Subject: Robot arm for sack handling

We build sack palletising and emptying lines for flour, feed and mineral plants and sell them through dealers. They want a sack-handling robot arm on its own stand. We expect to sell 300 a year.

It must lift sacks of up to 50 kg from pallets on any side, turn and tip them over a hopper, shake them out or restack them. Stack tops lie 0.6 to 2.0 m above the floor, and sack centres 1.1 to 2.0 m from the robot's turning axis. A few small holes in a sack are allowed. Later heads will take several sacks, so the arm must carry 210 kg including the gripper, centred 240 mm beyond the tool flange and up to 270 mm off its axis, and reach 2.7 m to the wrist centre. The flange is ISO 9409-1-125-6-M10. The three main axes must reach 100°/s.

The stand may cover 1.1 × 1.1 m of floor. Everything together should weigh no more than 1.7 t. Dealers set the arm down and lift it with a fork truck whose tines are 120 × 50 mm.

Halls are dusty, from 10 to 45 °C, and run two shifts. We want IP65 at the drives. Whatever touches sacks must not rust. If current or air fails, neither arm nor sack may drop. If control fails while the arm swings round at full speed, the castings must survive. Lines that wear must be changed on site without opening a drive.

You have 400 V three-phase and air at 6 bar. The control cabinet stands apart and is not yours.

Building one, without cabinet, should cost about 45,000 euros. We are machine builders. We can't grind gear teeth, and no single tool may cost over 15,000 euros.

---

**1. An arm, and why it stands high**

A gantry serving pallets on every side needs posts outside them, more than 4 m apart; the floor allows 1.1 m. A four-axis palletiser keeps its flange level and cannot tip a sack. So this is a six-axis arm: 350 mm from A1 out to A2, an 1150 mm link arm and a 1200 mm forearm.

The gripper's sole lies 528 mm beyond the flange and the flange 215 mm beyond the wrist centre. For a 2.0 m stack the wrist centre is therefore 2.74 m up. With the base on the floor, A2 would be at 0.675 m, and the wrist would get out only 350 + √(2351² − 2068²) = 1470 mm. A 1400 mm pedestal puts A2 at 2.075 m. At the lowest stack the wrist still gets out to 2.36 m.

**2. What each axis must hold**

The load weighs 210 × 9.81 = 2060 N. Own weights are estimates.

| Axis | Needed, N m | Reducer, rated | Motor × ratio |
|---|---|---|---|
| A2 | 2060 × 2.88 m = 5,900, plus about 4,500 for the arm | 6,000 | 27 × 265 = 7,155 |
| A3 | 2060 × 1.73 m = 3,560, plus about 1,100 | 4,900 | 27 × 250 = 6,750 |
| A4, A5 | 2060 × 0.529 m = 1,090, plus about 40 | 1,300 | 8 × 199 = 1,590 |
| A6 | 2060 × 0.27 m = 556 | 700 | 8 × 156 = 1,250 |

A1 carries no weight about its axis. Its 12,250 N m peak turns an estimated 3,300 kg m² at 3.7 rad/s², so full speed takes about 0.6 s.

At 5500 rpm a ratio above 330 would miss 100°/s; 250 to 265 leaves room. Three equal large motors and three equal small ones keep buying and spares simple. Bought cycloidal reducers bring their own main bearings, which are the joints; A5 has a ball bearing on its other side as well. At A1 these see about 13 kN m of tilt, which the supplier must confirm.

**3. Taking 6 kN m off the shoulder**

A2 needs about 10,400 N m and has 6,000. An oil cylinder with two nitrogen accumulators makes up the difference. At full reach it pulls 21 MPa × 1445 mm² = 30 kN on a 200 mm lever, or 6.1 kN m, which leaves 4.3 kN m for the drive. A steel spring with so flat a force would store about 17 kJ, or some 85 kg of wire.

The barrel has a 56 mm bore and is 70 mm outside. At the burst disc's 330 bar its bore sees about 150 MPa away from the ports; S355 carries that. Round its ports, oil also fills the 0.1 mm gap to the manifold, whose 8 mm walls and welds carry the pressure there; their fatigue has to be worked out, and the manifold widened if they fail.

**4. Keeping weight off the wrist**

Three wrist motors weigh 32 kg. At the wrist they would add 32 × 9.81 × 1.2 = 380 N m to A3 and use up its reserve. They sit behind the elbow instead and drive three shafts, one inside another. Mitre gears and a belt carry the drive on.

The A6 spur pair runs at nearly 20 m/s, so its flanks must be ground. We can't do that, so all gears are bought. The wheels are plain discs on hubs made here.

Forearm and swing frame are aluminium A356, because they ride far out. Base, column, link arm and wrist body are ductile iron. The link arm's waist, taken as a 255 × 126 mm box with 13 mm walls, sees about 12 MPa under static load; stiffness sets its size.

**5. Turning past a full circle, and stopping**

A fixed lug would lose at least the striker's own 34° and leave less than 330°. Here the striker drags a loose ring through 36° each way before its tongue meets a buffer. A1 works over ±185° and stops at ±187°.

Each crash buffer absorbs 115 kN × 0.09 m = 10.3 kJ, against an estimated 9.1 kJ for the loaded arm and rotor with the motor's current cut. It is then replaced. If the failed control keeps driving, the motor's peak of 80 × 255 = 20,400 N m adds up to 20,400 N m × 0.09 m / 0.303 m = 6.1 kJ, and 15.2 kJ is too much. Before release A1 therefore needs an end switch at each buffer, wired past the controller and tripped by the ring, that cuts the motor's current before the buffer is met; the column itself passes the same place at −175° and +185°. The switches' position has to be worked out, so that a ring sliding ahead of the striker doesn't trip them, and may cost a little of A1's range. A2, A3 and A5 have polyurethane pads. At full speed the load alone brings 3.5 kJ to A2's, 1.2 kJ to A3's and 0.26 kJ to A5's. Scaled by volume from the crash buffer, they take 2.0, 1.0 and 0.24 kJ, so all three must grow. A4 and A6 have no hard stop; the controller limits them.

**6. Holding a sack when air or current fails**

Two shafts carry four stainless hooks each. The hooks' bows are concentric with the shafts, so they follow their own holes and the sack's weight hardly turns them back. Shut, they reach 56 mm below the sole.

A 40 mm cylinder gives 0.6 × 1257 = 754 N on a 60 mm lever. Without current the valve's spring keeps the hooks shut, and a check valve holds the air in a small reservoir. Spring-applied brakes act on every axis; their data must show 19 N m at A3 and 6 N m at A4 and A5.

**7. Lines and dust**

Motor and resolver leads rise through A1 in a 90 mm bore. They twist over 1270 mm between clamps, with their slack above a floor plate that lets the arm stand on its foot. Conduits lead on to the elbow.

The last stretch to the gripper wears first, so it is a separate lead, plugged at both ends. A clamp on the A6 reducer parts it into bows of 1220 and 800 mm, which keeps both away from the hooks.

Lip seals and O-rings close the drives. A fabric jacket covers the upper link arm, forearm and wrist.

**8. Making 300 a year**

- **Castings:** sand cast. A pattern at the 15,000 euro limit costs 50 euros a robot in the first year. This asks for draft, walls of 13 to 14 mm in column and arms, and few cores: one in the column, one in the link arm, two in the forearm.
- **Pedestal:** sawn stock tube and cut plate, welded. Its top is machined afterwards, so welding cannot warp the arm's seat.
- **Forearm shafts and hubs:** 42CrMo4, turned, splined and ground.
- **Gripper frame:** 6061 plate, bar and tube, since its mass counts as payload.
- **Bought:** motors, reducers, gears, bearings, seals, accumulators, air parts and holders.

**9. Assembly and service**

1. Weld the pedestal and anchor it.
2. Screw the A1 reducer and striker under the column, lay on the loose drag ring, then add the base.
3. Fit the column's motors and the A2 reducer, then hang the link arm.
4. Build the wrist as a unit, shim its gears and set the belt.
5. Slide the wrist into the forearm and hang the forearm.
6. Pin and charge the counterbalance.
7. Wire, fill with oil and zero the axes.
8. Lift the arm onto the pedestal; add gripper, jacket and lead.

The wrist comes off whole at the A4 reducer's screws, because its shafts slide out of splined hubs. Each wrist motor comes out with its pinion.

**10. Check against the brief**

- Payload 210 kg: not shown yet. A3 needs 4,660 of its 4,900 N m, too close for estimated weights. Own weights and bearing capacity are to be confirmed; if A3 comes out higher, it needs a larger reducer.
- Reach 2.7 m: met to rounding, 2,696 mm at A2's −5° limit.
- Stacks on all sides: met by the axes' ranges (A1 ±185°; 1.1 m out, A3 needs up to 141° of its 155°), but pallets at the rear must clear the cabinet cable, 0.7 m from A1.
- Tipping and shaking sacks on the hooks: to be tested.
- Speed: 123, 115 and 112°/s by rating. At full load and reach, 100°/s takes 4,660 N m × 1.75 rad/s = 8.1 kW at A3 and 4,300 N m × 1.75 rad/s = 7.5 kW at A2, from 5.7 kW motors, so these short peaks are to be tested. First the motors' curves must show 19 N m at 4,170 rpm and 16 N m at 4,420 rpm, or larger motors are needed.
- Tool flange: met, with six M10 on 125 mm, an 80 mm recess and a 10 mm pin hole.
- Floor: met, 980 mm square over the feet. The connector box overhangs higher up.
- Mass: 1,460 kg by estimate; to be weighed.
- Fork tines: they fit, since the pockets are 138 × 88 mm inside; lifting the folded arm is to be tested.
- IP65, 10 to 45 °C and two-shift duty: to be tested, above all the elbow motors' heat under the jacket.
- No rust at the sack: met. The sole plate is aluminium and the hooks are stainless, as are the four screws in the sole's face, where plain steel would rust against the sack.
- Loss of current or air: to be tested.
- Full-speed swing into the stop: missed while the motor still drives; with its current cut, to be tested, as are the A2, A3 and A5 pads once enlarged.
- Lines changed on site: met for the gripper lead. The cables through A1 need no drive opened either, but the arm must be lifted off.
- Cost, and the limit on each tool: not costed; quotes are needed before release. Sand castings, stock tube and two motor sizes serve it.

Two changes are not yet in the model: it still lacks A1's end switches and the larger A2, A3 and A5 pads.

Trade-offs, and risks still open:

- The gripper lead flexes hard near the ends of A4 and A6, and its hose twists beyond about ±240° of A6. It will need regular replacement, at an interval still to be found by test.
- The floor plate's screws lie over the pedestal's top, so the cable bow is reached only with the arm lifted off.
- The column's tail boss may hide a casting void near its pin seat; first castings must be inspected there. Since that pin holds the counterbalance's 30 kN, the foundry must feed or chill the boss, and every column must be tested there by ultrasound.
- The hook gripper is for 50 kg sacks, not for the arm's full payload.

design.py (build123d, millimetres) builds the pieces and their assembly, and ends with product, the parts list, where each made piece names the folder of its shop programs. Part 1 of 6:

FILE: design.py
"""Six-axis sack-handling robot, 210 kg at 2.7 m, with pedestal, dust jacket and hook gripper."""

import math
from bisect import bisect
from functools import cache
from itertools import accumulate

from build123d import *
from build123d import SkipClean


# ---- Axes
A2_OUT, A2_UP = 350, 675
LINK_LENGTH = 1150
FOREARM_LENGTH, FOREARM_DROP = 1200, 41
FLANGE_OUT = 215
POSE = {"A1": -18, "A2": -130, "A3": 122, "A4": 0, "A5": 98, "A6": -18}
LIMITS = {"A1": (-185, 185), "A2": (-140, -5), "A3": (-120, 155), "A4": (-350, 350), "A5": (-125, 125), "A6": (-350, 350)}
MASTERING = {"A1": 26, "A2": -120, "A3": 0, "A4": 0, "A5": 0, "A6": 0}  # where each gauge's probe meets its dimple
OVERRUN = 2  # degrees from a limit to its stop
REDUCTION = {"A1": 255, "A2": 265, "A3": 250, "A4": 59, "A5": 59, "A6": 105}
PITCH = {3: 0.5, 4: 0.7, 5: 0.8, 6: 1.0, 8: 1.25, 10: 1.5, 12: 1.75, 16: 2.0, 20: 2.5, 24: 3.0}
SLIP, SNUG, TIGHT = 0.04, 0.02, 0.04  # a pilot's clearance; that of a hub on its motor's shaft; the interference of a pressed pin or roller bearing
# The interference of a ball bearing on its journal (k5), in steel or iron (K6) and in light alloy (M6); it takes 4 to 16 um, less than the least C3 clearance
JOURNAL_FIT, STEEL_FIT, ALLOY_FIT = 0.007, 0.005, 0.015
EDGE_BREAK, SHEET_BREAK = 0.4, 0.2  # on cut edges of plate and sheet that a hand meets
# Diamond pins: the length of the pressed shank, and the half diagonals of the rhombus to which the head is ground
LARGE_DIAMOND, SMALL_DIAMOND = dict(d=20, length=50, shank=26, rhombus=(16, 8)), dict(d=10, length=24, shank=11, rhombus=(6, 4))


def hub_bore(shaft):
    """The bore of a pressed hub: tight by twice the grinding tolerance."""
    return shaft - (0.025 if shaft < 20 else 0.035)


def polar(radius, angle, centre=(0, 0)):
    return centre[0] + radius * math.cos(math.radians(angle)), centre[1] + radius * math.sin(math.radians(angle))


def circle_of(count, diameter, first=0, centre=(0, 0)):
    return [polar(diameter / 2, first + 360 * k / count, centre) for k in range(count)]


def corners(u, v, centre=(0, 0)):
    return [(centre[0] + i * u, centre[1] + j * v) for i, j in ((1, 1), (-1, 1), (-1, -1), (1, -1))]


def spot(at, out, along=None):
    """A place on a surface: z points out of it, x runs along."""
    return Plane(origin=at, x_dir=along, z_dir=out).location


def level(axis, height):
    """The sketch plane across an axis: (y, z) across X, (x, z) across Y, (x, y) across Z."""
    return {"X": Plane.YZ.offset(height), "Y": Plane.XZ.offset(-height), "Z": Plane.XY.offset(height)}[axis]


def radial(axis, height, radius, angle, centre=(0, 0)):
    """A place on a cylinder about an axis: z points outward, x runs round it."""
    return level(axis, height).location * Pos(*centre) * Rot(0, 0, angle) * spot((radius, 0, 0), (1, 0, 0), (0, 1, 0))


# ---- Stops: a striker's flank squeezes a pad flat against a lug. A pad's length, width and thickness, and the seat of its screws' heads
SMALL_PAD, LARGE_PAD, PAD_SCREWS = (56, 32, 30, 6), (56, 64, 30, 6), [(-16, 0), (16, 0)]
WRIST_PAD, WRIST_PAD_SCREWS = (62, 26, 8, 2), [(-24, 0), (24, 0)]
CRASH_PAD = (80, 50, 140, 6)  # A1's is crushed to stop the loaded arm and the motor's rotor from full speed; it is renewed after a crash
PAD_FACE, CRASH_FACE, PAD_THICK, PAD_STOCK = 80, 120, SMALL_PAD[2], 3


def pad_seat(axis, height, radius, angle, side, centre=(0, 0), thick=PAD_THICK):
    """The seat of a pad whose face lies on the ray at angle and looks anticlockwise (side 1) or clockwise (-1)."""
    return level(axis, height).location * Pos(*centre) * Rot(0, 0, angle) * spot((radius, -side * thick, 0), (0, side, 0), (1, 0, 0))


def behind(radius, depth, angle, side, centre=(0, 0)):
    """A point that lies depth behind the face of such a pad."""
    return polar(depth, angle - 90 * side, polar(radius, angle, centre))


# ---- Mastering: a dial gauge pushes the sprung probe of a cartridge into a dimple on the joint's other link
LONG_GAUGE, SHORT_GAUGE, PROBE_GAP, DIMPLE = 57, 19, 1, 6  # from the cartridge's seat to that link; both faces are machined
TRACK_STOCK, TRACK_WIDTH = 3, 24  # the milled track on a cast rim, along which a probe passes
BRACKET, BRACKET_GAUGE, BRACKET_SEAT, BRACKET_SCREWS = (34, 16, 23), 16, 18, [(-11, 0), (11, 0)]


# ---- Pedestal
STAND_WIDTH, STAND_HEIGHT = 860, 1400
LEG, RAIL_HEIGHT, TUBE_WALL, TUBE_CORNER = 100, 120, 6, 10
TOP_THICK, TOP_OPENING = 30, 560  # the top is milled flat after welding
FOOT, FOOT_THICK, ANCHOR_HOLE = 220, 20, 22
LOWER_RAIL_UP, VENT = 400, 6
LEG_OUT = (STAND_WIDTH - LEG) / 2
LEG_LENGTH, RAIL_LENGTH = STAND_HEIGHT - TOP_THICK - FOOT_THICK, STAND_WIDTH - 2 * LEG
ANCHORS = corners(78, 78)

# ---- Base: x forward, z up from the foot
BASE_WIDTH, BASE_CORNER = 830, 135
BASE_BOLTS = corners(345, 255) + corners(255, 345)
BASE_PINS = [(0, 392), (0, -392)]
BOLT_SEAT, BOLT_SEAT_D = 50, 50
SHELF, DECK, DECK_UNDER = 105, 190, 162
BAND_RADIUS, BAND_THICK, BAND_LOW, BAND_HIGH, BAND_ANGLE = 383, 2, 106, 284, 179.6
BAND_SCREWS, BAND_SCREW_UP = [8, 62, 118, 172], 117
BASE_OUTSIDE = [(0, -4), (500, -4), (498, 34, 10), (403, SHELF, 14), (BAND_RADIUS, SHELF), (BAND_RADIUS - 0.5, 128, 3), (366, 128, 3), (364, SHELF, 6),
                (290, SHELF, 30), (168, DECK + 4), (0, DECK + 4)]
BASE_INSIDE = [(0, -4), (470, -4), (468, 28, 20), (392, 87, 25), (282, 87, 30), (178, DECK_UNDER - 3, 20), (47, DECK_UNDER - 3, 6), (46, DECK + 4), (0, DECK + 4)]
FOOT_RIM, BOLT_BOSS, PIN_BOSS = 26, 76, 50
BASE_RIBS, BASE_WINDOWS = [0, 60, 106, 254, 300], [30, 150, 210, 330]
# A floor plate, sunk above the mounting face, shuts the cable set in
FLOOR_UP, FLOOR_THICK, FLOOR_GAP, FLOOR_BOSS, CABLE_CHANNEL = 10, 2, 4, 22, 136
FLOOR_SCREWS = [polar(350, angle) for angle in (*BASE_RIBS, 160, 200)]
BOX_FACE, BOX_PAD_WIDTH, BOX_PAD_HEIGHT = -422, 280, 96
FRONT_HOLE = spot((BASE_WIDTH / 2 - 2, 0, 68), (1, 0, 0))  # M16, in the middle of the foot's front
BASE_CLAMP = spot((-310, 0, 87), (0, 0, -1), (1, 0, 0))
# A1 turns further than a full circle: its striker drags a loose ring along, until the ring's tongue meets a pad; hidden by the guard band
DRAG_RING, DRAG_THICK, TONGUE, TONGUE_HALF = (290.6, 356), 20, 345, 12
A1_STRIKER, A1_STRIKER_HALF, A1_STRIKER_THICK = (197, 255), 17, 59
STRIKER_FOOT_HALF, STRIKER_FOOT_THICK, STRIKER_PIN = 40, 20, (20, 40)  # four screws hold its foot down, and a hardened pin takes the blow of 155 kN
STRIKER_PINS = [polar(216, side * 22.5) for side in (1, -1)]  # the second, a diamond pin, keeps the striker from turning
STRIKER_DIAMOND = dict(d=STRIKER_PIN[0], length=STRIKER_PIN[1], shank=STRIKER_PIN[1] / 2, rhombus=LARGE_DIAMOND["rhombus"])
DRAG_TRAVEL = LIMITS["A1"][1] + OVERRUN + A1_STRIKER_HALF + TONGUE_HALF - 180
A1_STOP_RADIUS, A1_STOPS = 303, [(side * (180 - DRAG_TRAVEL - TONGUE_HALF), side) for side in (1, -1)]
A1_PADS = [pad_seat("Z", DECK + DRAG_THICK / 2, A1_STOP_RADIUS, *stop, thick=CRASH_PAD[2]) for stop in A1_STOPS]
A1_LUG = [(255, CRASH_PAD[2] - PAD_STOCK), (346, CRASH_PAD[2] - PAD_STOCK), (307, 210), (225, 210)]  # its corners, along and behind the pad's face
A1_DIMPLE = (305, -102)  # the dimple's radius and angle

# ---- Connector box: x across, y up, z away from the base
BOX_WIDTH, BOX_HEIGHT, BOX_DEPTH, BOX_WALL, BOX_FLOOR, BOX_UP = 280, 240, 220, 7, 10, 124
BOX_WINDOW, BOX_WINDOW_AT = 56, (0, -74)
LID_CORD, LID_GROOVE = 2, (3, 1.5)  # squeezed by a quarter
BOX_SCREWS = corners(95, 22, (0, -72))
LID_SCREWS, LID_THICK = corners(BOX_WIDTH / 2 - 14, BOX_HEIGHT / 2 - 14), 6
BOARD_SIZE, BOARD_THICK, BOARD_AT, BOARD_HOLES, SPACER = (180, 100), 1.6, (0, 45), corners(85, 45) + [(0, 45), (0, -45)], 10
MOTOR_SOCKET, MOTOR_SOCKET_CUT, MOTOR_SOCKET_SCREWS = (0, -60), (112, 36), corners(65, 16)  # size 24 B bulkhead housing
DATA_SOCKET, TOOL_SOCKET, AIR_SOCKET = (-103, -45), (103, -45), (103, -82)
# The board and its plugs are reached, and it comes out, through a window whose cover carries no wire
SERVICE_WINDOW, SERVICE_COVER, SERVICE_THICK, GASKET_THICK = (186, 106), (218, 138), 4, 2
SERVICE_SCREWS = corners(101, 61, BOARD_AT) + circle_of(2, 122, 90, BOARD_AT)
EARTH_STUDS, EARTH_BOSS = [(-100, -25), (100, -25)], 18
RESOLVER_PLUGS_AT, DATA_PLUG_AT = [(x, -33) for x in (-70, -43, -16, 16, 43, 70)], (-72, 34)
DATA_NETS = ("+24V", "GND", "DATA_A", "DATA_B")


def resolver_nets(k):
    """Four twisted pairs."""
    return "EXC_P", "EXC_N", f"SIN{k}_P", f"SIN{k}_N", f"COS{k}_P", f"COS{k}_N", f"TEMP{k}", "GND"


# ---- Cycloidal reducers: z out of the case's seat toward the carrier's face
REDUCERS = {
    "A1": dict(back=-55, pilot=390, flange=470, thick=35, body=390, front=70, carrier=290, floor=5, face=95, spigot=200,
               outer=circle_of(16, 432, 11.25), outer_d=16, inner=circle_of(12, 245, 15), inner_d=16),
    "A2": dict(back=-8, pilot=300, flange=395, thick=35, body=330, front=135, carrier=290, floor=20, face=145, spigot=180,
               outer=circle_of(20, 362, 9), outer_d=16, inner=circle_of(12, 236, 15), inner_d=16),
    "A3": dict(back=-55, step=(200, -20), pilot=265, flange=325, thick=30, body=272, front=54, carrier=240, floor=-12, face=60, spigot=140,
               outer=circle_of(16, 298, 11.25), outer_d=12, inner=circle_of(12, 190, 15), inner_d=16),
    "A4": dict(back=-20, pilot=190, flange=238, thick=74, body=198, front=76, carrier=192, floor=10, face=85, spigot=90,
               outer=circle_of(12, 216, 15), outer_d=10, inner=circle_of(12, 172), inner_d=10, sunk=11, seam=40),
    "A6": dict(back=-6, pilot=140, flange=206, thick=26, body=160, front=30, carrier=150, floor=4, face=35, spigot=50,
               outer=circle_of(12, 186, 15), outer_d=8, inner=circle_of(6, 104, 15), inner_d=10, sunk=9),
}
A5_CASE_SCREWS, A5_CASE_PIN, A5_COVER_SCREWS = (circle_of(count, 204, first) for count, first in ((12, 15), (1, 90), (6, 0)))  # the pilot centres the case, a diamond pin clocks it
A5_CARRIER_SCREWS, A5_SUNK = circle_of(12, 108, 15), 9  # the case's screws seat in its steel flange, under the cover
A5_PILOT, A5_FLANGE, A5_FLANGE_THICK, A5_CARRIER, A5_CARRIER_LENGTH, A5_SPIGOT = 180, 226, 20, 150, 66, 82
O_RINGS = {"A1": (398, 3), "A2": (320, 3), "A3": (272, 3), "A4": (195, 2), "A5": (88, 2), "A6": (150, 2)}
CASE_PLUGS = {"A1": [radial("Z", 60, REDUCERS["A1"]["body"] / 2, 90)],  # drain
              "A4": [radial("Z", 18, REDUCERS["A4"]["flange"] / 2, angle) for angle in (270, 90)]}  # drain and filler
INPUT_SLEEVE, BONDED, A3_SEAL = 50, 1.5, (30, 47, 7)
INPUT_GEARS = {"A1": dict(length=80, d=44, screw_seat=66), "A2": dict(length=160, d=32, screw_seat=160), "A3": dict(length=263, d=A3_SEAL[0], screw_seat=263, teeth=(28, 200))}
SPIGOT, RECESS = 5, 6  # length of a carrier's pilot; depth of its seat
CLEAR = {3: 3.4, 4: 4.5, 5: 5.5, 6: 6.6, 8: 9, 10: 11, 12: 13.5, 16: 17.5, 24: 26}
COUNTERBORE = {4: 8, 5: 10, 6: 11, 8: 15, 10: 18}
CABLE_TUBE = [(47, 0), (56, 0), (56, 5), (50 - SLIP, 5), (50 - SLIP, 167), (49, 168), (47, 168), (45, 166), (45, 2)]

# ---- Servomotors: z along the shaft from the flange; IEC 60072 pilots and shaft ends, DIN 332 centre threads
LARGE = dict(size=190, length=245, flange=16, notch=64, pilot=180, bolts=circle_of(4, 215, 45), bolt_d=12, shaft=32, shaft_length=58, key=(10, 3),
             shoulder=5, centre=(12, 28), socket=40, power=(122, 0, -132), signal=(122, 0, -186), plug_way=(1, 0, 0))
SMALL = dict(size=125, length=230, flange=12, notch=42, pilot=110, bolts=circle_of(4, 145, 45), bolt_d=8, shaft=24, shaft_length=36, key=(8, 3),
             shoulder=1, centre=(8, 19), socket=26, power=(0, 20, -248), signal=(0, -22, -248), plug_way=(0, 0, -1))
PILOT_DEPTH = 4

# ---- Column: x forward, y to the left, z up from the foot
A2_AT, TAIL_AT = (A2_OUT, A2_UP), (-438, 633)
TABLE_UNDER, TABLE_RADIUS = 285, 255
TURNTABLE = [(0, TABLE_UNDER - 4), (TABLE_RADIUS, TABLE_UNDER - 4), (TABLE_RADIUS, 326, 12), (0, 354)]
DRESS_PLATE, DRESS_PLATE_THICK, DRESS_PLATE_SCREWS = (472, 756), 12, circle_of(8, 492)
DRAINS = [(-272, -55), (-278, 20), (-262, 95)]
COLUMN_WALL, COLUMN_RIGHT, COLUMN_LEFT = 13, -85, 255
# y; x of the front foot; pot radius; saddle x, z, radius; tail x, z, radius; x of the rear foot
COLUMN_ROWS = [(COLUMN_RIGHT, 213, 208, (-150, 1105, 400), (-430, 631, 69), -263), (0, 225, 212, (-150, 1110, 400), (-438, 633, 72), -270),
               (85, 213, 208, (-150, 1105, 400), (-424, 630, 69), -263), (160, 180, 199, (-142, 1082, 400), (-335, 600, 64), -244),
               (215, 132, 182, (-125, 1050, 400), (-225, 575, 58), -165), (COLUMN_LEFT, 75, 158, (-95, 1030, 400), (-10, 520, 52), -30)]
POT_MOUTH, A2_MOTOR_SEAT, A2_MOTOR_SEAT_D = 286, 34, 250
SHOULDER_STEP = (100, 345)  # right of the middle the column ends behind this x and below this z
HATCH, HATCH_AT = (370, 206), (-108, 36)
A1_MOTOR_AT, A1_PLATE_THICK, DRAIN_UP = (-150, 35), 30, 22
A1_PLATE_SCREWS = [(38, 45), (-2, 58), (-2, -58), (38, -45)]
A1_PLATE_PINS = [(60, -12), (-26, -40)]  # a round and a diamond pin set the input gear's centre distance
# A1 is filled and vented by a tank on an ear of the motor flange. A groove leads from it to the underside of the input seal, so the oil stands above gears and seal
OIL_TANK_AT, OIL_EAR, OIL_GROOVE = (125, 65), 22, (8, 13)
OIL_TANK, OIL_TANK_WALL = (50, 205), 2  # bore and height of the room into which the warm oil rises
TAIL_FACE, TAIL_BORE_DEPTH = -212, 70
TAIL_PAD, TAIL_PAD_TOP, TAIL_PAD_HOLES = (64, 140), 708, [(TAIL_AT[0], y) for y in (-48, 48)]
A2_STRIKER, A2_STRIKER_R, A2_STRIKER_END = (-66, -52), (180, 250), -20  # its flanks' angles on the link arm
A2_STOP_RADIUS, A2_LUG_END = 233, -86
A2_STOPS = [(A2_STRIKER[1] - 90 - LIMITS["A2"][0] + OVERRUN, -1), (A2_STRIKER[0] - 90 - LIMITS["A2"][1] - OVERRUN, 1)]
A2_PADS = [pad_seat("Y", A2_STRIKER_END - LARGE_PAD[1] / 2, A2_STOP_RADIUS, *stop, A2_AT) for stop in A2_STOPS]
A2_LUGS = [[(249, 16), (249, 28), (206, 38), (206, 22)], [(268, -176), (206, -176)]]  # radius and angle of their corners behind the pad
A2_GAUGE_ANGLE, A2_GAUGE_Y, A2_DIMPLE_R, GAUGE_FACE = 22, -70, 184, (40, 34)
POCKET, POCKET_LENGTH, POCKET_X, POCKET_UP = (150, 100), 300, 100, 490
POCKET_PLATE, POCKET_PLATE_THICK, POCKET_SCREWS = (160, 180), 20, corners(60, 70)
LEFT_PAD, RIGHT_PAD = (90, 258), (10, -88)  # x, y
OUTRIGGER, OUTRIGGER_LENGTH = (80, 60), 240
DRESS_ANGLES, A1_GAUGE_AT, A1_LUG_TOP = (122, 64, -8), polar(A1_DIMPLE[0], A1_DIMPLE[1] - MASTERING["A1"]), TABLE_UNDER - LONG_GAUGE
DRESS_STUDS = [*(polar(360, angle) for angle in DRESS_ANGLES), (-90, -295)]
AXIS_CLAMP = spot((0, COLUMN_RIGHT + COLUMN_WALL, 620), (0, 1, 0), (0, 0, 1))
COLUMN_DRESS = [spot((-503.5, 50, 632), (-1, 0, 0), (0, 0, -1)),
                *[spot((*at, TABLE_UNDER), (0, 0, 1), (*polar(1, angle - 90), 0)) for angle, at in zip(DRESS_ANGLES, DRESS_STUDS)]]
COLUMN_CONDUIT = [spot((-507, -35, 632), (-1, 0, 0), (0, 0, -1)), spot((*DRESS_STUDS[-1], TABLE_UNDER), (0, 0, 1), (1, 0, 0))]
COLUMN_PLUGS = [spot((x, A2_MOTOR_SEAT, z), (0, 1, 0)) for x, z in circle_of(2, 220, 90, A2_AT)]
COLUMN_GAUGES = [spot((*A1_GAUGE_AT, TABLE_UNDER), (0, 0, 1)), radial("Y", A2_GAUGE_Y, A2_DIMPLE_R + LONG_GAUGE, A2_GAUGE_ANGLE, A2_AT)]

# ---- Link arm: z from A2 to A3, x forward
LINK_MID, LINK_WALL, HEAD_RADIUS = -235, 13, 163
# z; rear and front x; outer and inner y; fullness
LINK_ROWS = [(z, *row, LINK_MID) for z, *row in (
    (-70, -158, 160, -300, -100, 5), (30, -200, 203, -310, -93, 5), (150, -190, 195, -312, -95, 5), (285, -160, 168, -310, -115, 5),
    (415, -138, 150, -306, -146, 5), (625, -124, 131, -302, -176, 5), (810, -125, 130, -300, -185, 5), (940, -135, 138, -300, -188, 5),
    (1045, -150, 153, -300, -190, 5), (LINK_LENGTH + HEAD_RADIUS, -HEAD_RADIUS, HEAD_RADIUS, -300, -190, 5))]
HUB_RADIUS, HUB_RIM, HUB_OUTSIDE, HUB_ROOM = 190, -54, -180, 342
HEAD_FACE, HEAD_FLOOR, HEAD_RECESS = -185, -220, 244
HUB_SEAT_D, HUB_SPOT, HEAD_SEAT_D, HEAD_SPOT = 300, (200, 272), 262, (156, 224)
JACKING_HOLES = [(x, z) for z in (0, LINK_LENGTH) for x in (-45, 45)]
EYE_AT, EYE_SLOT, EYE_FACE, EYE_PIN_END = (-212, 28), 52, -304, -172
EYE_PLATE_ANGLE, EYE_PLATE_WIDTH = 60, 40
EYE_SCREWS = circle_of(2, 54, EYE_PLATE_ANGLE)
EYE_BEARING_WIDTH = EYE_SLOT - 1  # the shims, chosen to suit the cast slot, are drawn as one with the inner ring
SCOOP_RADIUS = 152
EAR, EAR_HOLE, EAR_THICK = [(-215, 198, 34), (-160, 135, 30), (-150, 195, 30)], 24, 40  # the lifting ear above the rod eye
A2_DIMPLE = radial("Y", A2_GAUGE_Y, A2_DIMPLE_R, A2_GAUGE_ANGLE + MASTERING["A2"] + 90)
A2_TRACK, A2_TRACK_END, CROWN_SPOT = (-35, 114), A2_GAUGE_Y - 8, 20
A3_STRIKER, A3_STRIKER_R, A3_STRIKER_END = (-110, -86), (178, 236), -153
A3_LUG_END, A3_GAUGE_R = -182, 177
CROWN = [(16, LINK_LENGTH + 180, 8), (-16, LINK_LENGTH + 180, 8), (0, LINK_LENGTH + 150, 30)]  # the boss on the head, for the A3 gauge
LINK_GAUGE = spot((0, A3_LUG_END - LONG_GAUGE, LINK_LENGTH + A3_GAUGE_R), (0, -1, 0))
LINK_DRESS = [spot((0, -311.4, 230), (0, -1, 0), (0, 0, 1)), spot((55, -300, 1005), (0, -1, 0), (0, 0, 1))]
SCOOP_HOLDER = spot((0, HUB_OUTSIDE - 3, 70), (0, -1, 0), (0, 0, 1))
LINK_EARTH = spot((-55, HUB_OUTSIDE - 3, 55), (0, -1, 0), (0, 0, 1))
HEAD_HOLDER = spot((-117, -278, 1120), (1, 0, 0), (0, -0.45, 0.9))
HOLDER_WALL, HOLDER_SPOT = 29, (16, 22)  # its thread is drilled from a milled flat outside, under the sleeve
HOLDER_SPOT_AT = spot(HEAD_HOLDER.position - Vector(HOLDER_WALL, 0, 0), (-1, 0, 0), (0, 0, 1))

# ---- Counterbalance: z along the cylinder from its rear pivot
# Oil on the rod side is filled to 160 bar at 20 C with the link arm upright; it pulls with 23 to 30 kN and takes up to 6100 N m off A2
# A quick full stroke brings 255 bar, and 295 at 55 C; a burst disc opens at 330
BARREL_BORE, BARREL_D, BARREL_FROM, BARREL_TO, ROD_D = 56, 70, 70, 422, 36
MANIFOLD, MANIFOLD_THICK, PORT_AT, PORT_D = (270, 86), 46, 378, 8
ACCUMULATOR_OUT, GAUGE_OUT, GAUGE_THREAD, BREATHER_AT, BREATHER_SEAT = 102, 72, 14, 58, 38
GLAND_THREAD, GLAND_THREAD_LENGTH, GLAND_ROOM = 60, 18, 21  # M60 x 2
GLAND_R, BACK_UP = (BARREL_BORE - SLIP) / 2, (51.2, BARREL_BORE, 1.4)
GLAND_GROOVE = [(GLAND_R, -33), (BACK_UP[0] / 2, -33), (BACK_UP[0] / 2, -27.6), (GLAND_R, -27.6)]  # O-ring 50 x 3, squeezed by a fifth, and a back-up ring on its dry side
BARREL_COLLAR = [(BARREL_D / 2 + up, PORT_AT - MANIFOLD_THICK / 2 - back) for up, back in ((0, 32), (4, 28), (4, 0), (0, 0))]  # the manifold is welded against it
BARREL = [(BARREL_BORE / 2, BARREL_FROM), (BARREL_D / 2 - 1, BARREL_FROM), (BARREL_D / 2, BARREL_FROM + 1), *BARREL_COLLAR, (BARREL_D / 2, BARREL_TO - 1), (BARREL_D / 2 - 1, BARREL_TO),
          (GLAND_THREAD / 2, BARREL_TO), (GLAND_THREAD / 2, BARREL_TO - GLAND_ROOM), (28.9, BARREL_TO - GLAND_ROOM), (BARREL_BORE / 2, BARREL_TO - GLAND_ROOM - 2)]
ROD_GROOVE = [(18.03, -8), (23, -8), (23, -16), (18.03, -16)]  # ISO 5597 housing 36 x 46 x 8
GLAND = [(19, -38), (27, -38), (GLAND_R, -37), *GLAND_GROOVE, (GLAND_R, -GLAND_THREAD_LENGTH), (28.5, -GLAND_THREAD_LENGTH), (30, 1.5 - GLAND_THREAD_LENGTH), (30, -4),
         (28.5, -4), (28.5, 0), (34, 0), (34, 11), (33, 12), (19, 12), (18.03, 11), *ROD_GROOVE, (18.03, -37)]
ROD_LENGTH, ROD_END, ROD_EYE_LENGTH, PISTON_THICK = 384, 28, 90, 22  # between its shoulders
ROD_HOLE, PISTON_POCKET, PISTON_PEGS = ROD_END + 7, (38, 52), circle_of(2, 44)  # the piston's thread is blind, so no oil passes it
PISTON = [(0, -22), (16, -22), (17, -21), (17, 0), (27, 0), (27.96, 1), (27.96, 7), (23, 7), (23, 15), (27.96, 15), (27.96, 21), (27, PISTON_THICK), (0, PISTON_THICK)]
REAR_EYE = dict(radius=68, neck=76, length=BARREL_FROM, width=76, bore=80 - TIGHT)
ROD_EYE = dict(radius=42, neck=44, length=ROD_EYE_LENGTH, width=40, bore=62 - TIGHT)
TAIL_PIN = [(0, -TAIL_BORE_DEPTH + 2), (24, -TAIL_BORE_DEPTH + 2), (25.02, -TAIL_BORE_DEPTH + 5), (25.02, 0), (29, 0), (29, 3), (25, 3), (25, 42), (24, 43), (0, 43)]
TAIL_SCREWS, TAIL_CAP_D, TAIL_CAP_THICK = circle_of(4, 28, 45), 76, 6
EYE_PIN = [(0, EYE_FACE - EYE_PIN_END), (16.5, EYE_FACE - EYE_PIN_END), (17.49, EYE_FACE - EYE_PIN_END + 2), (17.49, 0), (35, 0), (35, 5), (34, 6), (0, 6)]
NIPPLE, NIPPLE_PITCH = 8, 1  # grease nipples DIN 71412 A
GREASE_WAY, CROSS_WAY, NIPPLE_THREAD = NIPPLE - NIPPLE_PITCH, (3, 17.5), 12  # each eye bearing is greased through the groove in one of its rings

# ---- Forearm: x from A3 toward the wrist
ARM_REAR, ARM_NOSE, ARM_WALL = -172, 754, 13
# x; lowest and highest z; left side (as -y) and right side; fullness
ARM_ROWS = [(*row, 0) for row in (
    (ARM_REAR - 4, -207, 145, -138, 138, 6), (-80, -203, 155, -124, 128, 5), (0, -195, 160, -112, 120, 4.5), (150, -180, 138, -112, 118, 3.5),
    (300, -165, 102, -114, 116, 2.7), (480, -156, 76, -115, 115, 2.1), (620, -159, 77, -118, 118, 2), (ARM_NOSE + 4, -160, 78, -119, 119, 2))]
SHAFT_LINE = (0, -FOREARM_DROP)
A3_CASE_SEAT, A3_MOTOR_SEAT, A3_MOTOR_SEAT_D = -125, 95, 250
A3_STOP_RADIUS = 207
A3_STOPS = [(A3_STRIKER[1] - 90 + LIMITS["A3"][1] + OVERRUN, -1), (A3_STRIKER[0] + 270 + LIMITS["A3"][0] - OVERRUN, 1)]
A3_PADS = [pad_seat("Y", A3_LUG_END + SMALL_PAD[1] / 2, A3_STOP_RADIUS, *stop) for stop in A3_STOPS]
A3_DIMPLE = level("Y", A3_LUG_END).location * Pos(*polar(A3_GAUGE_R, MASTERING["A3"]))
# The A3 reducer has a closed pocket, its own oil room: radius and y of its inside and of its outside
A3_POCKET_FLOOR = -66
A3_POCKET = [(0, -170), (128.5, -170), (128.5, -102), (104, -102, 3), (104, A3_POCKET_FLOOR, 3), (0, A3_POCKET_FLOOR)]
A3_POCKET_WALL = [(0, -140), (162, -140), (162, -90), (114, -90), (114, -54, 10), (0, -54)]
BULKHEAD, BULKHEAD_BOSS, NOSE_PILOT, NOSE_SCREWS = (-98, -72), (112, -36), 130, circle_of(12, 164)
GEAR_ROOM, GEAR_ROOM_END = 174, -114
ARM_PADS, ARM_PAD_TOP = (-142, 210), 168
ARM_CONDUIT = spot((376, 0, 87.6), (0.19, 0, 1), (-0.34, 0.94, 0))
ARM_CLAMP = spot((ARM_PADS[0], 0, ARM_PAD_TOP), (0, 0, 1), (-1, 0, 0))
# Drain and filler of the spur gears' oil bath, then drain and vent of the dry tube
ARM_PLUGS = [spot((x, y, z), (0, 0, z)) for x, y, z in ((-125, 0, -205), (-122, 45, 149.5), (100, 0, -185), (290, 0, 104))]
A3_PLUG_Y, PLUG_SPOT = -84, 20
A3_PLUGS = [spot((0, A3_PLUG_Y, z), (0, 0, z)) for z in (-178, 165)]
PLATE_SIZE, PLATE_AT, PLATE_THICK = (276, 352), (0, -31), 20
PLATE_SCREWS = [(side * y, z) for side in (1, -1) for y, z in ((62, 122), (112, 60), (116, -36), (40, -191))]
PLATE_PINS = [(95, 10), (-95, 10)]
# Where the casting's four clamping ears are milled off
EAR_FLAT, EAR_FLATS = (60, 9), [spot((ARM_REAR, 118 * u, PLATE_AT[1] + 154 * v), (0, u, v), (0, -v, u)) for u, v in corners(1, 1)]

# ---- Wrist drive: spur pairs in oil, three shafts in one another, bevel pairs in fluid grease, and a belt
# At full speed the shafts turn at 1760, 1690 and 3830 rpm; the spur pairs run at up to 20 m/s, the bevel pairs at up to 8 m/s
# A6's peak, to which its amplifier holds the motor, is 20 N m at the small bevels and 640 N in the belt
MODULE, FACE_WIDTH, BACKLASH, PINION_HUB, PINION_COLLAR, PINION_CAP = 2, 14, 0.12, 40, 1, (30, 5)
PINION_FROM, PINION_WAY = ARM_REAR - PLATE_THICK + SMALL["shoulder"], 92  # a motor comes out with its pinion
MOTOR_RING, MOTOR_RING_SEAT = (98, 3), (104, 5.9)  # under the motor's pilot, squeezed by a fifth
# At these speeds all teeth must be ground, so the gears are bought; the wheels are plain discs, on hubs that are made here
SPURS = {"A4": dict(pinion=24, wheel=81, angle=-51, x=-132), "A5": dict(pinion=24, wheel=81, angle=-129, x=-148),
         "A6": dict(pinion=33, wheel=49, angle=90, x=-170)}
WRIST_MOTORS = {axis: polar(MODULE * (s["pinion"] + s["wheel"]) / 2, s["angle"], SHAFT_LINE) for axis, s in SPURS.items()}
# Each hub runs in two ball bearings and a lip seal (bore, outside, width), with the x of each bearing's rear face:
# the A4 hub in the bulkhead, the A5 hub in the A4 hub, the A6 hub between the motor plate and the A5 hub
# The track under each seal's lip is induction hardened to 56 HRC and plunge ground (DIN 3760)
# A wheel is screwed and pinned to a flange ahead of it (1) or behind it (-1), or else shrunk on and keyed
HUBS = {"A4": dict(bearings=[((60, 85, 13), x) for x in (BULKHEAD[0], -62)], seal=(60, 75, 8), carries="A5", seat=80, flange=1),
        "A5": dict(bearings=[((45, 68, 12), SPURS["A4"]["x"]), ((40, 52, 7), -93)], seal=(40, 52, 7), carries="A6", seat=55, flange=-1),
        "A6": dict(bearings=[((25, 42, 9), SPURS["A5"]["x"])], seal=(25, 35, 7), seat=32)}
HUB_FLANGE, HUB_FLANGE_THICK, WHEEL_SUNK, WHEEL_PIN, FLANGED = 15, 6, 8, (5, 16), ("A4", "A5")
WHEEL_SCREWS, WHEEL_PINS = ({axis: circle_of(count, HUBS[axis]["seat"] + 17, first) for axis in FLANGED} for count, first in ((6, 0), (2, 90)))
PLATE_BEARING, PLATE_SHIMS, STACK_FLOAT = (30, 47, 9), (37, 46.9, 0.5), 0.1  # the plate shuts the three hubs in; its shims set their end float
PLATE_BEARING_AT, PLATE_SEAT_DEPTH, PLATE_RELIEF = ARM_REAR - PLATE_BEARING[2], PLATE_BEARING[2] + PLATE_SHIMS[2] + STACK_FLOAT, (40, 11)
BEARING_SPACER = (60.1, 66, HUBS["A4"]["bearings"][1][1] - BULKHEAD[0] - HUBS["A4"]["bearings"][0][0][2])
# The shafts slide into the hubs by involute splines of module 1, so the wrist comes off whole, at the A4 reducer's screws
SHAFTS = {"A4": dict(d=45, bore=36, start=-70, end=843, splines=(32, 18)),
          "A5": dict(d=30, bore=20, start=-104, end=766, splines=(32, 16)), "A5 spindle": dict(d=30, bore=20, start=770, end=1164, splines=(16, 20)),
          "A6": dict(d=15, bore=0, start=-160, end=733, splines=(36, 22)), "A6 spindle": dict(d=15, bore=0, start=734, end=1185, splines=(22,))}
MUFFS, END_FLOAT = {"A5": 34, "A6": 19}, 0.5  # a splined muff, between two shoulders, couples each inner shaft to its spindle in the wrist
SPLINE_PRESSURE, SPLINE_BACKLASH, RUN_OUT, HUB_CAP = 25, 0.05, 10, (22, 7)
RUBBER_FIT = 0.08  # the interference of a seal's or cap's rubber jacket
NEEDLE_WIDTH, INNER_NEEDLE, OUTER_NEEDLE, STEADIES = 14, 21, 37, (-60, 310, 670, 774)
SLEEVE, SLEEVE_NEEDLE, SLEEVE_SEAL = (60, -20, 70), 56, 62  # the A4 reducer's hollow input shaft
THRUST_PACK, REAR_WASHER = (15.1, 28, 5.95), (15.1, 24, 1)  # each with the shims that set the A6 bevel's backlash and 0.1 of end float
CIRCLIPS = {15: (14.3, 1, 19), 30: (28.6, 1.5, 36)}  # DIN 471: groove, thickness, outside
KEY_WIDTH, GEAR_KEY, PULLEY_KEY, KEY_SUNK, KEYWAY = 5, 12, 20, 3, 2.3  # DIN 6885
LARGE_BEVEL = dict(module=3, teeth=24, face=13, bore=30, back=71, hub=40, shims=1, spline=(41, 56))  # behind its spline a plain seat centres it
SMALL_BEVEL = dict(module=2, teeth=20, face=9, bore=14, back=30, hub=26, shims=1)
NECK_BEARING, NECK_BEARING_AT = (30, 55, 13), LARGE_BEVEL["back"] + LARGE_BEVEL["shims"] + CIRCLIPS[30][1]
NECK_CLIP, NECK_FLOOR = (58, 2, 48), NECK_BEARING_AT - 5  # DIN 472: groove, thickness, inside
GEAR_NUT, NUT_ROOM, NUT_SLOT = (30, 38, 5), 39, (4, 1.5)  # M30 x 1; sunk in a large bevel gear, it draws the gear against its shims
PULLEY_D, IDLER_D, BELT_WIDTH, BELT_CENTRES = 62.52, 30.69, 25, 112  # HTD 5M, 40 and 20 teeth, belt 425
BELT_TEETH, PULLEY_FLANGE, PULLEY_HUB = (7, 33.5), (70, 1), 22  # from the pocket's floor
IDLER_AT, IDLER_THROW, IDLER_HEIGHT = (56, 23.4), 3, 34.5  # turned about its screw, the idler tensions the belt
IDLER_SCREW = polar(IDLER_THROW, 0, IDLER_AT)


def seal_at(axis):
    (_, _, width), x = HUBS[axis]["bearings"][-1]
    return x + width + 1


def hub_end(axis):
    return seal_at(axis) + HUBS[axis]["seal"][2] + 2


# ---- Wrist: x along the forearm from the wrist centre
HOUSING_LENGTH, HOUSING_FLANGE, HOUSING_SEAM, SEAM = 81, 18, 7, (2, 1)  # a seam's width and depth
WRIST_HOUSING = [(56, -5), (NOSE_PILOT / 2 - 1, -5), ((NOSE_PILOT - SLIP) / 2, -4), ((NOSE_PILOT - SLIP) / 2, 0), (118, 0), (119, 1), (119, HOUSING_LENGTH - 1),
                 (118, HOUSING_LENGTH), (96, HOUSING_LENGTH), (95, HOUSING_LENGTH - 1), (95, HOUSING_FLANGE), (55, HOUSING_FLANGE), (55, -4)]
A4_SEAT = ARM_NOSE + HOUSING_LENGTH
BOOM_ANGLE, BOOM_AT, BOOM_HEIGHT = 162, 45, 275  # the dress holder's arm on the wrist housing
BALL_BORE, DRESS_PLUGS, DRESS_RAIL, DRESS_SOCKETS = 16, -180, -330, [(-13, BOOM_HEIGHT), (13, BOOM_HEIGHT)]  # behind the ball
NECK_FACE = A4_SEAT + REDUCERS["A4"]["face"] - FOREARM_LENGTH
NECK_D, NECK_FLANGE = 198, 25
NECK = [(0, NECK_FACE - 6), (NECK_D / 2 + 3, NECK_FACE - 3), (NECK_D / 2 + 3, NECK_FACE + NECK_FLANGE + 2), (60, NECK_FACE + NECK_FLANGE + 4, 8),
        (50, -170, 200), (48, -100), (48, -30), (0, -30)]
NECK_ROOM = [(0, NECK_FACE - 10), (42, NECK_FACE - 10), (42, -240, 50), (37, -170, 100), (37, -98, 8), (22, -94), (22, 3 - NECK_FLOOR), (37, 3 - NECK_FLOOR), (37, 80), (0, 80)]
KNUCKLE_RADIUS, KNUCKLE_LEFT, KNUCKLE_RIGHT, KNUCKLE_BORE, KNUCKLE_MOUTH = 66, 66, -60, 80, 54
A5_PAD_X, NECK_FLAT = -168, 47
A5_PADS = [spot((A5_PAD_X, 0, side * NECK_FLAT), (0, 0, side), (1, 0, 0)) for side in (1, -1)]
KNUCKLE_PLUG, A5_BRACKET_Y = spot((0, 0, -KNUCKLE_RADIUS), (0, 0, -1)), 60
BEARING_SEATS = {"bulkhead": HUBS["A4"]["bearings"][0][0][1] - ALLOY_FIT, "plate": PLATE_BEARING[1] + SNUG / 2, "swing": 90 - ALLOY_FIT,
                 "neck": NECK_BEARING[1] - STEEL_FIT, "cross": 32 - STEEL_FIT}
CARTRIDGE = [(16.5, -29), (21.5, -29), (22.5 - SLIP / 2, -28), (22.5 - SLIP / 2, 0), (34.5, 0), (35, 0.5), (35, 21), (34, 22), (16.5, 22),
             *[(BEARING_SEATS["cross"] / 2, z) for z in (21.5, 13)], (14, 13), (14, -20), *[(BEARING_SEATS["cross"] / 2, z) for z in (-20, -28.5)]]
CARTRIDGE_D, CARTRIDGE_FLANGE, CARTRIDGE_SCREWS = 45, 22, circle_of(4, 57, 45)
# From the gears' apex: the gear's seat, a bearing, the collar, a bearing and the pulley
CROSS_SHAFT = [(0, 15), (6.5, 15), (7, 15.5), (7, 31), (7.5, 31.5), (7.5, 40), (9.5, 40), (9.5, 73), (7.5, 73), (7.5, 111), (7, 111.5), (0, 111.5)]
CROSS_D, CROSS_KEYS, CROSS_THREAD, PULLEY_LENGTH, PULLEY_WASHER = 15, (23, 97), 16, 30, (5.3, 20, 1.5)
FAR_ARM, FAR_ARM_Y = [(0, 0, 118), (112, 0, 44)], (70, 112)
CAST_FAR_ARM, A5_TRACK = [(0, 0, FAR_ARM[0][2] + TRACK_STOCK), FAR_ARM[1]], (40, 320)
NEAR_ARM, NEAR_ARM_Y = [(0, 0, 82), (BELT_CENTRES - 6, 0, 53)], (-64, -122)
BELT_POCKET, BELT_POCKET_FLOOR = [(0, 0, 50), (BELT_CENTRES, 0, 39)], -82
COVER_SCREWS, COVER_THICK = [(x, side * z) for side in (1, -1) for x, z in ((-58, 36), (0, 68), (50, 58), (96, 48))], 8
NOSE_FACE, NOSE_BORE, NOSE_BORE_END, CROSS_BOSS = 160, 50, 88, 80
NOSE_PLUG = radial("Y", 42, CROSS_BOSS / 2, 115, (BELT_CENTRES, 0))
NOSE_THROUGH = [at for at in REDUCERS["A6"]["outer"] if abs(at[0]) < 30 or at[0] < BELT_POCKET_FLOOR]
SWING_NOSE = [(0, 108), (34, 109), (103, 142, 6), (103, NOSE_FACE + 3), (0, NOSE_FACE + 3)]
A5_COVER = [(80, 0), (112, 0), (113, 1), (113, 5), (112, 6), (92, 6), (84, 14), (0, 14), (0, 5), (80, 5)]
# ISO 9409-1-125-6-M10: 160 h8 rim, 80 H7 recess, 10 H7 pin hole
TOOL_RIM, TOOL_RECESS = 80, 40
TOOL_FLANGE = [(25.5, -20), (TOOL_RIM - 1, -20), (TOOL_RIM, -19), (TOOL_RIM, -1), (TOOL_RIM - 1, 0), (TOOL_RECESS + 1, 0), (TOOL_RECESS, -1), (TOOL_RECESS, -8), (25, -8), (25, -19.5)]
TOOL_SCREWS, TOOL_PIN = circle_of(6, 125), polar(62.5, 30)

# ---- Gripper: z up from the tool flange, x across
ADAPTER_THICK, ADAPTER_SCREWS, ADAPTER_PIN = 16, circle_of(6, 125, 90), polar(62.5, -120)
ADAPTER = [(15, -ADAPTER_THICK), (79, -ADAPTER_THICK), (80, 1 - ADAPTER_THICK), (80, -1), (79, 0), (TOOL_RECESS - SLIP / 2, 0), (TOOL_RECESS - SLIP / 2, 5), (TOOL_RECESS - 1, 6), (15, 6)]
MAST, MAST_WALL = 70, 8
SHELF_TOP, DECK_TOP, SOLE_TOP, GRIP_PLATE = -226, -412, -516, 12
SHELF_X, SHELF_DEPTH = (-135, 275), 170
GUSSET, GUSSET_THICK = [(MAST / 2, -ADAPTER_THICK), (MAST / 2, SHELF_TOP), (100, SHELF_TOP), (100, SHELF_TOP + 15, 10), (55, -ADAPTER_THICK)], 8
FRAME, POST, COUNTERSINK = (450, 300), 25, 18
POSTS = corners((FRAME[0] - POST) / 2, (FRAME[1] - POST) / 2)
POST_LENGTH = DECK_TOP - GRIP_PLATE - SOLE_TOP
HOOK_AXIS, BLOCK_Y, BLOCK, BLOCK_SCREW = (118, -494), 122, (44, 20), 13
HOOK_ROWS, HOOK_RADIUS, HOOK_D, HOOK_BEND, HOOK_SWEEP, HOOK_OPEN = (-88, -22, 22, 88), 85, 10, 15, 47, 45
HOOK_SHAFT_D, JOURNAL, JOURNAL_FROM = 25, 16, BLOCK_Y - BLOCK[1] / 2 - 2.2
HOOK_SHAFT_END = [(0, 132), (7.5, 132), (7.97, 131), (7.97, JOURNAL_FROM), (HOOK_SHAFT_D / 2, JOURNAL_FROM)]
LEVER, LEVER_THICK, LEVER_OPEN = 60, 15, 80
RAM_PIVOT, RAM_Y, RAM_BORE, RAM_STROKE, RAM_PORTS, RAM_PORT_OUT = (0, -262), 65, 40, 80, (33, 142), 38
RAM_WINDOW, RAM_WINDOW_AT, LEVER_FACE = (90, 76), (130, 72), RAM_Y - 8
PIVOT_D, PIVOT_END, PIVOT_SHOULDER, PIVOT_THREAD = 16, RAM_Y + 14.3, RAM_Y - 14.3, 14
PIVOT_PIN_END = [(0, PIVOT_END), (5.5, PIVOT_END), (5.98, PIVOT_END - 1), (5.98, PIVOT_SHOULDER), (7.5, PIVOT_SHOULDER), ((PIVOT_D + TIGHT) / 2, PIVOT_SHOULDER - 1)]
VALVE_AT, VALVE_SIZE, VALVE_SCREWS = (185, 0), (150, 130, 95), corners(60, 72)
RESERVOIR_PORT, GRIP_CLAMP_AT = (45, -30), (-120, 0)
GRIP_CLAMP = spot((*GRIP_CLAMP_AT, SHELF_TOP), (0, 0, 1), (0, 1, 0))

# ---- Jacket: each row is a seam point (x, z), the opposite seam point, how far the cloth bulges, and its fullness
CLOTH, CLOTH_WIDTH = 2, 200
JACKET_SEAMS = [((-670, -115), (-670, 105)), ((-610, -215), (-610, 190)), ((-520, -290), (-520, 255)), ((-380, -335), (-380, 300)), ((-200, -375), (-200, 365)),
                ((-20, -398), (-20, 402)), ((130, -418), (130, 378)), ((300, -446), (300, 328)), ((470, -372), (470, 282)), ((640, -290), (640, 235)),
                ((800, -228), (800, 196)), ((855, -200), (855, 152)), ((904, -162), (904, 80))]
JACKET_LEFT = [(58, 2.2), (115, 2.5), (170, 3), (215, 3), (298, 3), (362, 3.8), (366, 3.8), (308, 3), (250, 2.6), (205, 2.4), (176, 2.3), (152, 2.1), (121, 2)]
JACKET_RIGHT = [(58, 2.2), (115, 2.5), (170, 3), (195, 3), (200, 3), (200, 3), (200, 3), (200, 3), (200, 3), (190, 2.6), (176, 2.3), (146, 2.1), (121, 2)]
JACKET_SIDE, JACKET_HOLES = -148, [(130, (405, 135)), (50, (799, 7))]
# The side panel opens by a slit from each hole to its rim, which hook-and-loop tabs close: x, and z from and to
JACKET_SLITS, SLIT, JACKET_TAB = [(0, -160, -350), (405, 190, 260), (799, 20, 130)], 1, (40, 30)
JACKET_TABS = [(x, z) for (x, _, _), row in zip(JACKET_SLITS, ((-190, -230, -270, -310), (220,), (62,))) for z in row]
# A fold: its two ends (x, z), half its width, and its depth as a share of the bulge
JACKET_FOLDS = [((700, 110), (-150, 235), 36, 0.12), ((660, 10), (170, 125), 34, 0.13), ((480, -90), (20, -255), 45, 0.08), ((120, 130), (-160, 90), 50, -0.07),
                ((-220, 150), (-420, -200), 45, 0.08), ((640, -100), (400, -330), 45, 0.08)]
HOOD_SEAMS = [((-267, -100), (-267, 100)), ((-261, -115), (-261, 115)), ((-220, -115), (-220, 149)), ((-141, -115), (-141, 155)), ((-139, -124), (-50, 154)),
              ((-137, -135), (70, 126)), ((-135, -146), (136, 30)), ((-132.5, -160), (128, -95)), ((-130.5, -172), (82, -172))]
HOOD_LEFT = [(100, 2), (115, 2), (148, 2.3), (167, 2.8), (178, 3.4), (180, 3.6), (178, 3.6), (168, 3.4), (105.3, 2)]

HOOD_RIGHT = [(100, 2), (110, 2), (126, 2.2), (136, 2.6), (144, 3), (146, 3.2), (146, 3.4), (146, 3.4), (136, 3)]
HOOD_FOLDS = [((-130, 170), (-175, -110), 30, 0.06)]
# Inside the bend the hood lies in three deep pleats: over 700 of cloth, of which A5 draws out 640 at its other limit
HOOD_PLEATS = dict(count=3, depth=102)
CUFF_THICK, WRIST_CUFF_THICK = 2.3, 3.6
PANEL_ENDS = {"jacket": (-669, 903, -500, 500), "hood": (-266, 200, -171, 200), "sleeve outer": (-250, 250, 471, 1341), "sleeve inner": (-250, 250, 471, 899)}  # x and z
SLEEVE_SEAM, SLEEVE_CUFF = -192, -332
SLEEVE_SEAMS = [((-142, 470), (152, 470)), ((-185, 600), (156, 600)), ((-205, 750), (150, 750)), ((-200, 900), (156, 900)), ((-186, 1020), (172, 1020)),
                ((-184, 1150), (184, 1150)), ((-162, 1245), (162, 1245)), ((-112, 1312), (112, 1312)), ((-30, 1346), (30, 1346))]
SLEEVE_OUTER = [(125, 8), (126, 7), (122, 7), (130, 7), (160, 5), (166, 4.5), (154, 4.5), (126, 4.5), (36, 3)]
SLEEVE_INNER = [(39, 4), (32, 4), (27, 4), (22, 4)]
SLEEVE_FOLDS = [((-170, 580), (140, 660), 36, -0.05), ((-180, 740), (130, 820), 36, -0.05)]

# ---- An arm on the A6 reducer's face holds the gripper's lead between its bow for A4 and A5 and that for A6: x and z of its side outline
LEAD_ARM = [(-85, 0), (-101, 0), (-101, 6), (-125, 6), (-125, 25), (-85, 25)]
LEAD_ARM_WIDTH, LEAD_ARM_SCREWS, LEAD_CLAMP = 30, [(-93, -8), (-93, 8)], spot((LEAD_ARM[3][0], 0, 15.5), (-1, 0, 0), (0, 0, 1))

# ---- Harness holders: bore of the ring, height of its centre where the jacket hides them
HOLDERS = {"dress": (53, 66), "conduit": (43, 47), "scoop": (43, 63), "head": (43, 115), "base": (38, 38), "axis": (38, 72), "arm": (21, 38), "gripper": (14, 38),
           "wrist": (23.5, BOOM_HEIGHT)}
ARM_HOSE, WRIST_HOSE = (10, 8), (8, 5.5)  # outside and bore; the wrist's thinner, thick-walled hose plugs into its coupling by a reducing stem
# The way a cable leaves its angled plug, in the motor's frame
PLUG_EXITS = {"A1": (0, 0.6, -0.8), "A2": (0, -1, 0), "A3": (0, -1, 0), "A4": (0.6, 0.8, 0), "A5": (-0.6, 0.8, 0), "A6": (0.6, 0.8, 0)}


# ======== Sketches and features
CUT = Mode.SUBTRACT
WAYS = {"X": (1, 0, 0), "Y": (0, 1, 0), "Z": (0, 0, 1)}
CENTRE = [(0, 0)]


def discs(diameter, at=CENTRE):
    with BuildSketch() as sketch:
        with Locations(*at):
            Circle(diameter / 2)
    return sketch.sketch


def pad(width, height, radius=0, at=(0, 0), turn=0):
    with BuildSketch() as sketch:
        with Locations(at):
            if radius:
                RectangleRounded(width, height, radius, rotation=turn)
            else:
                Rectangle(width, height, rotation=turn)
    return sketch.sketch


def hexagon(across):
    with BuildSketch() as sketch:
        RegularPolygon(across / 2, 6, major_radius=False)
    return sketch.sketch


def outline(points):
    """A polygon; a third number rounds that corner."""
    flat = [p[:2] for p in points]
    area = sum(a[0] * b[1] - a[1] * b[0] for a, b in zip(flat, flat[1:] + flat[:1]))
    with BuildSketch() as sketch:
        Polygon(*(flat if area > 0 else flat[::-1]), align=None)
        for u, v, radius in (p for p in points if len(p) == 3):
            fillet(sketch.vertices().sort_by_distance((u, v, 0))[0], radius)
    return sketch.sketch


def wrap(circles, inset=0):
    """The outline of a band laid anticlockwise round circles (u, v, radius); a negative radius presses it in from outside."""
    circles = [(Vector(u, v), r - inset) for u, v, r in circles]
    normals = [math.degrees(math.atan2((b - a).Y, (b - a).X) - math.acos((p - q) / (b - a).length)) for (a, p), (b, q) in zip(circles, circles[1:] + circles[:1])]
    with BuildSketch() as sketch:
        with BuildLine():
            for k, (centre, r) in enumerate(circles):
                sweep = (normals[k] - normals[k - 1]) % 360 - (360 if r < 0 else 0)
                arc = ThreePointArc(*(centre + Vector(polar(r, normals[k - 1] + sweep * f)) for f in (0, 0.5, 1)))
                following, s = circles[(k + 1) % len(circles)]
                Line(arc @ 1, following + Vector(polar(s, normals[k])))
        make_face()
    return sketch.sketch


def slab(axis, sketch, start, end, mode=Mode.ADD):
    extrude(level(axis, min(start, end)) * sketch, abs(end - start), dir=WAYS[axis], mode=mode)


def boss(axis, diameter, start, end, at=CENTRE):
    slab(axis, discs(diameter, at), start, end)


def bore(axis, diameter, start, end, at=CENTRE):
    slab(axis, discs(diameter, at), start, end, CUT)


def spot_ring(axis, inside, outside, start, end, at=(0, 0)):
    slab(axis, discs(outside, [at]) - discs(inside, [at]), start, end, CUT)


def drafted(axis, *sections, mode=Mode.ADD):
    """A ruled loft through (height, sketch) pairs."""
    loft([level(axis, height) * sketch for height, sketch in sections], ruled=True, mode=mode)


def spin(axis, profile, at=(0, 0), mode=Mode.ADD):
    """Revolves (radius, height) points about an axis through at."""
    origin = level(axis, 0).from_local_coords(at)
    out = Vector({"X": (0, 0.6, -0.8), "Y": (-0.6, 0, -0.8), "Z": (-0.8, -0.6, 0)}[axis])
    revolve(Plane(origin, out, out.cross(Vector(WAYS[axis]))) * outline(profile), Axis(origin, WAYS[axis]), mode=mode)


def seat(axis, diameter, mouth, floor, at=(0, 0), lead=1):
    """A bore with a lead-in chamfer at its mouth."""
    r, way = diameter / 2, math.copysign(lead, floor - mouth)
    spin(axis, [(0, mouth), (r + lead, mouth), (r, mouth + way), (r, floor), (0, floor)], at, CUT)


def both_ends(end):
    """The profile of a shaft whose ends are alike."""
    return end + [(r, -z) for r, z in end[::-1]]


def stud_holes(places, diameter, depth):
    with Locations(*[place * Pos(0, 0, -depth) for place in places]):
        Cylinder(diameter / 2, depth + 2, align=(Align.CENTER, Align.CENTER, Align.MIN), mode=CUT)


def gauge_hole(place):
    stud_holes([place], 8, 14)
    stud_holes([place], 8 - PITCH[8], LONG_GAUGE - 10)


def dimple(place):
    """A countersunk centre hole."""
    with Locations(place * Pos(0, 0, 1)):
        Cone(0, DIMPLE / 2 + 1, DIMPLE / 2 + 1, align=(Align.CENTER, Align.CENTER, Align.MAX), mode=CUT)
    stud_holes([place], DIMPLE / 2, DIMPLE / 2)


def probe_track(radius, angles):
    with BuildSketch() as sketch:
        with BuildLine(mode=Mode.PRIVATE):
            middle = CenterArc((0, 0), radius + TRACK_WIDTH / 2, angles[0], angles[1] - angles[0])
        SlotArc(middle, TRACK_WIDTH)
    return sketch.sketch


def pad_screws(places, screws=PAD_SCREWS):
    return [place * Pos(*at) for place in places for at in screws]


def flanks(places, length, height):
    """Faces cut by the side of a 20 mm end mill."""
    with BuildSketch() as stroke:
        with Locations((0, 10)):
            SlotCenterToCenter(length, 20)
    for place in places:
        extrude(place * (Plane.XZ * stroke.sketch), height / 2, both=True, mode=CUT)


def pad_faces(places, width, length=PAD_FACE):
    """The faces behind stop pads, and their screw holes."""
    flanks(places, length, width + 8)
    stud_holes(pad_screws(places), 6, 16)
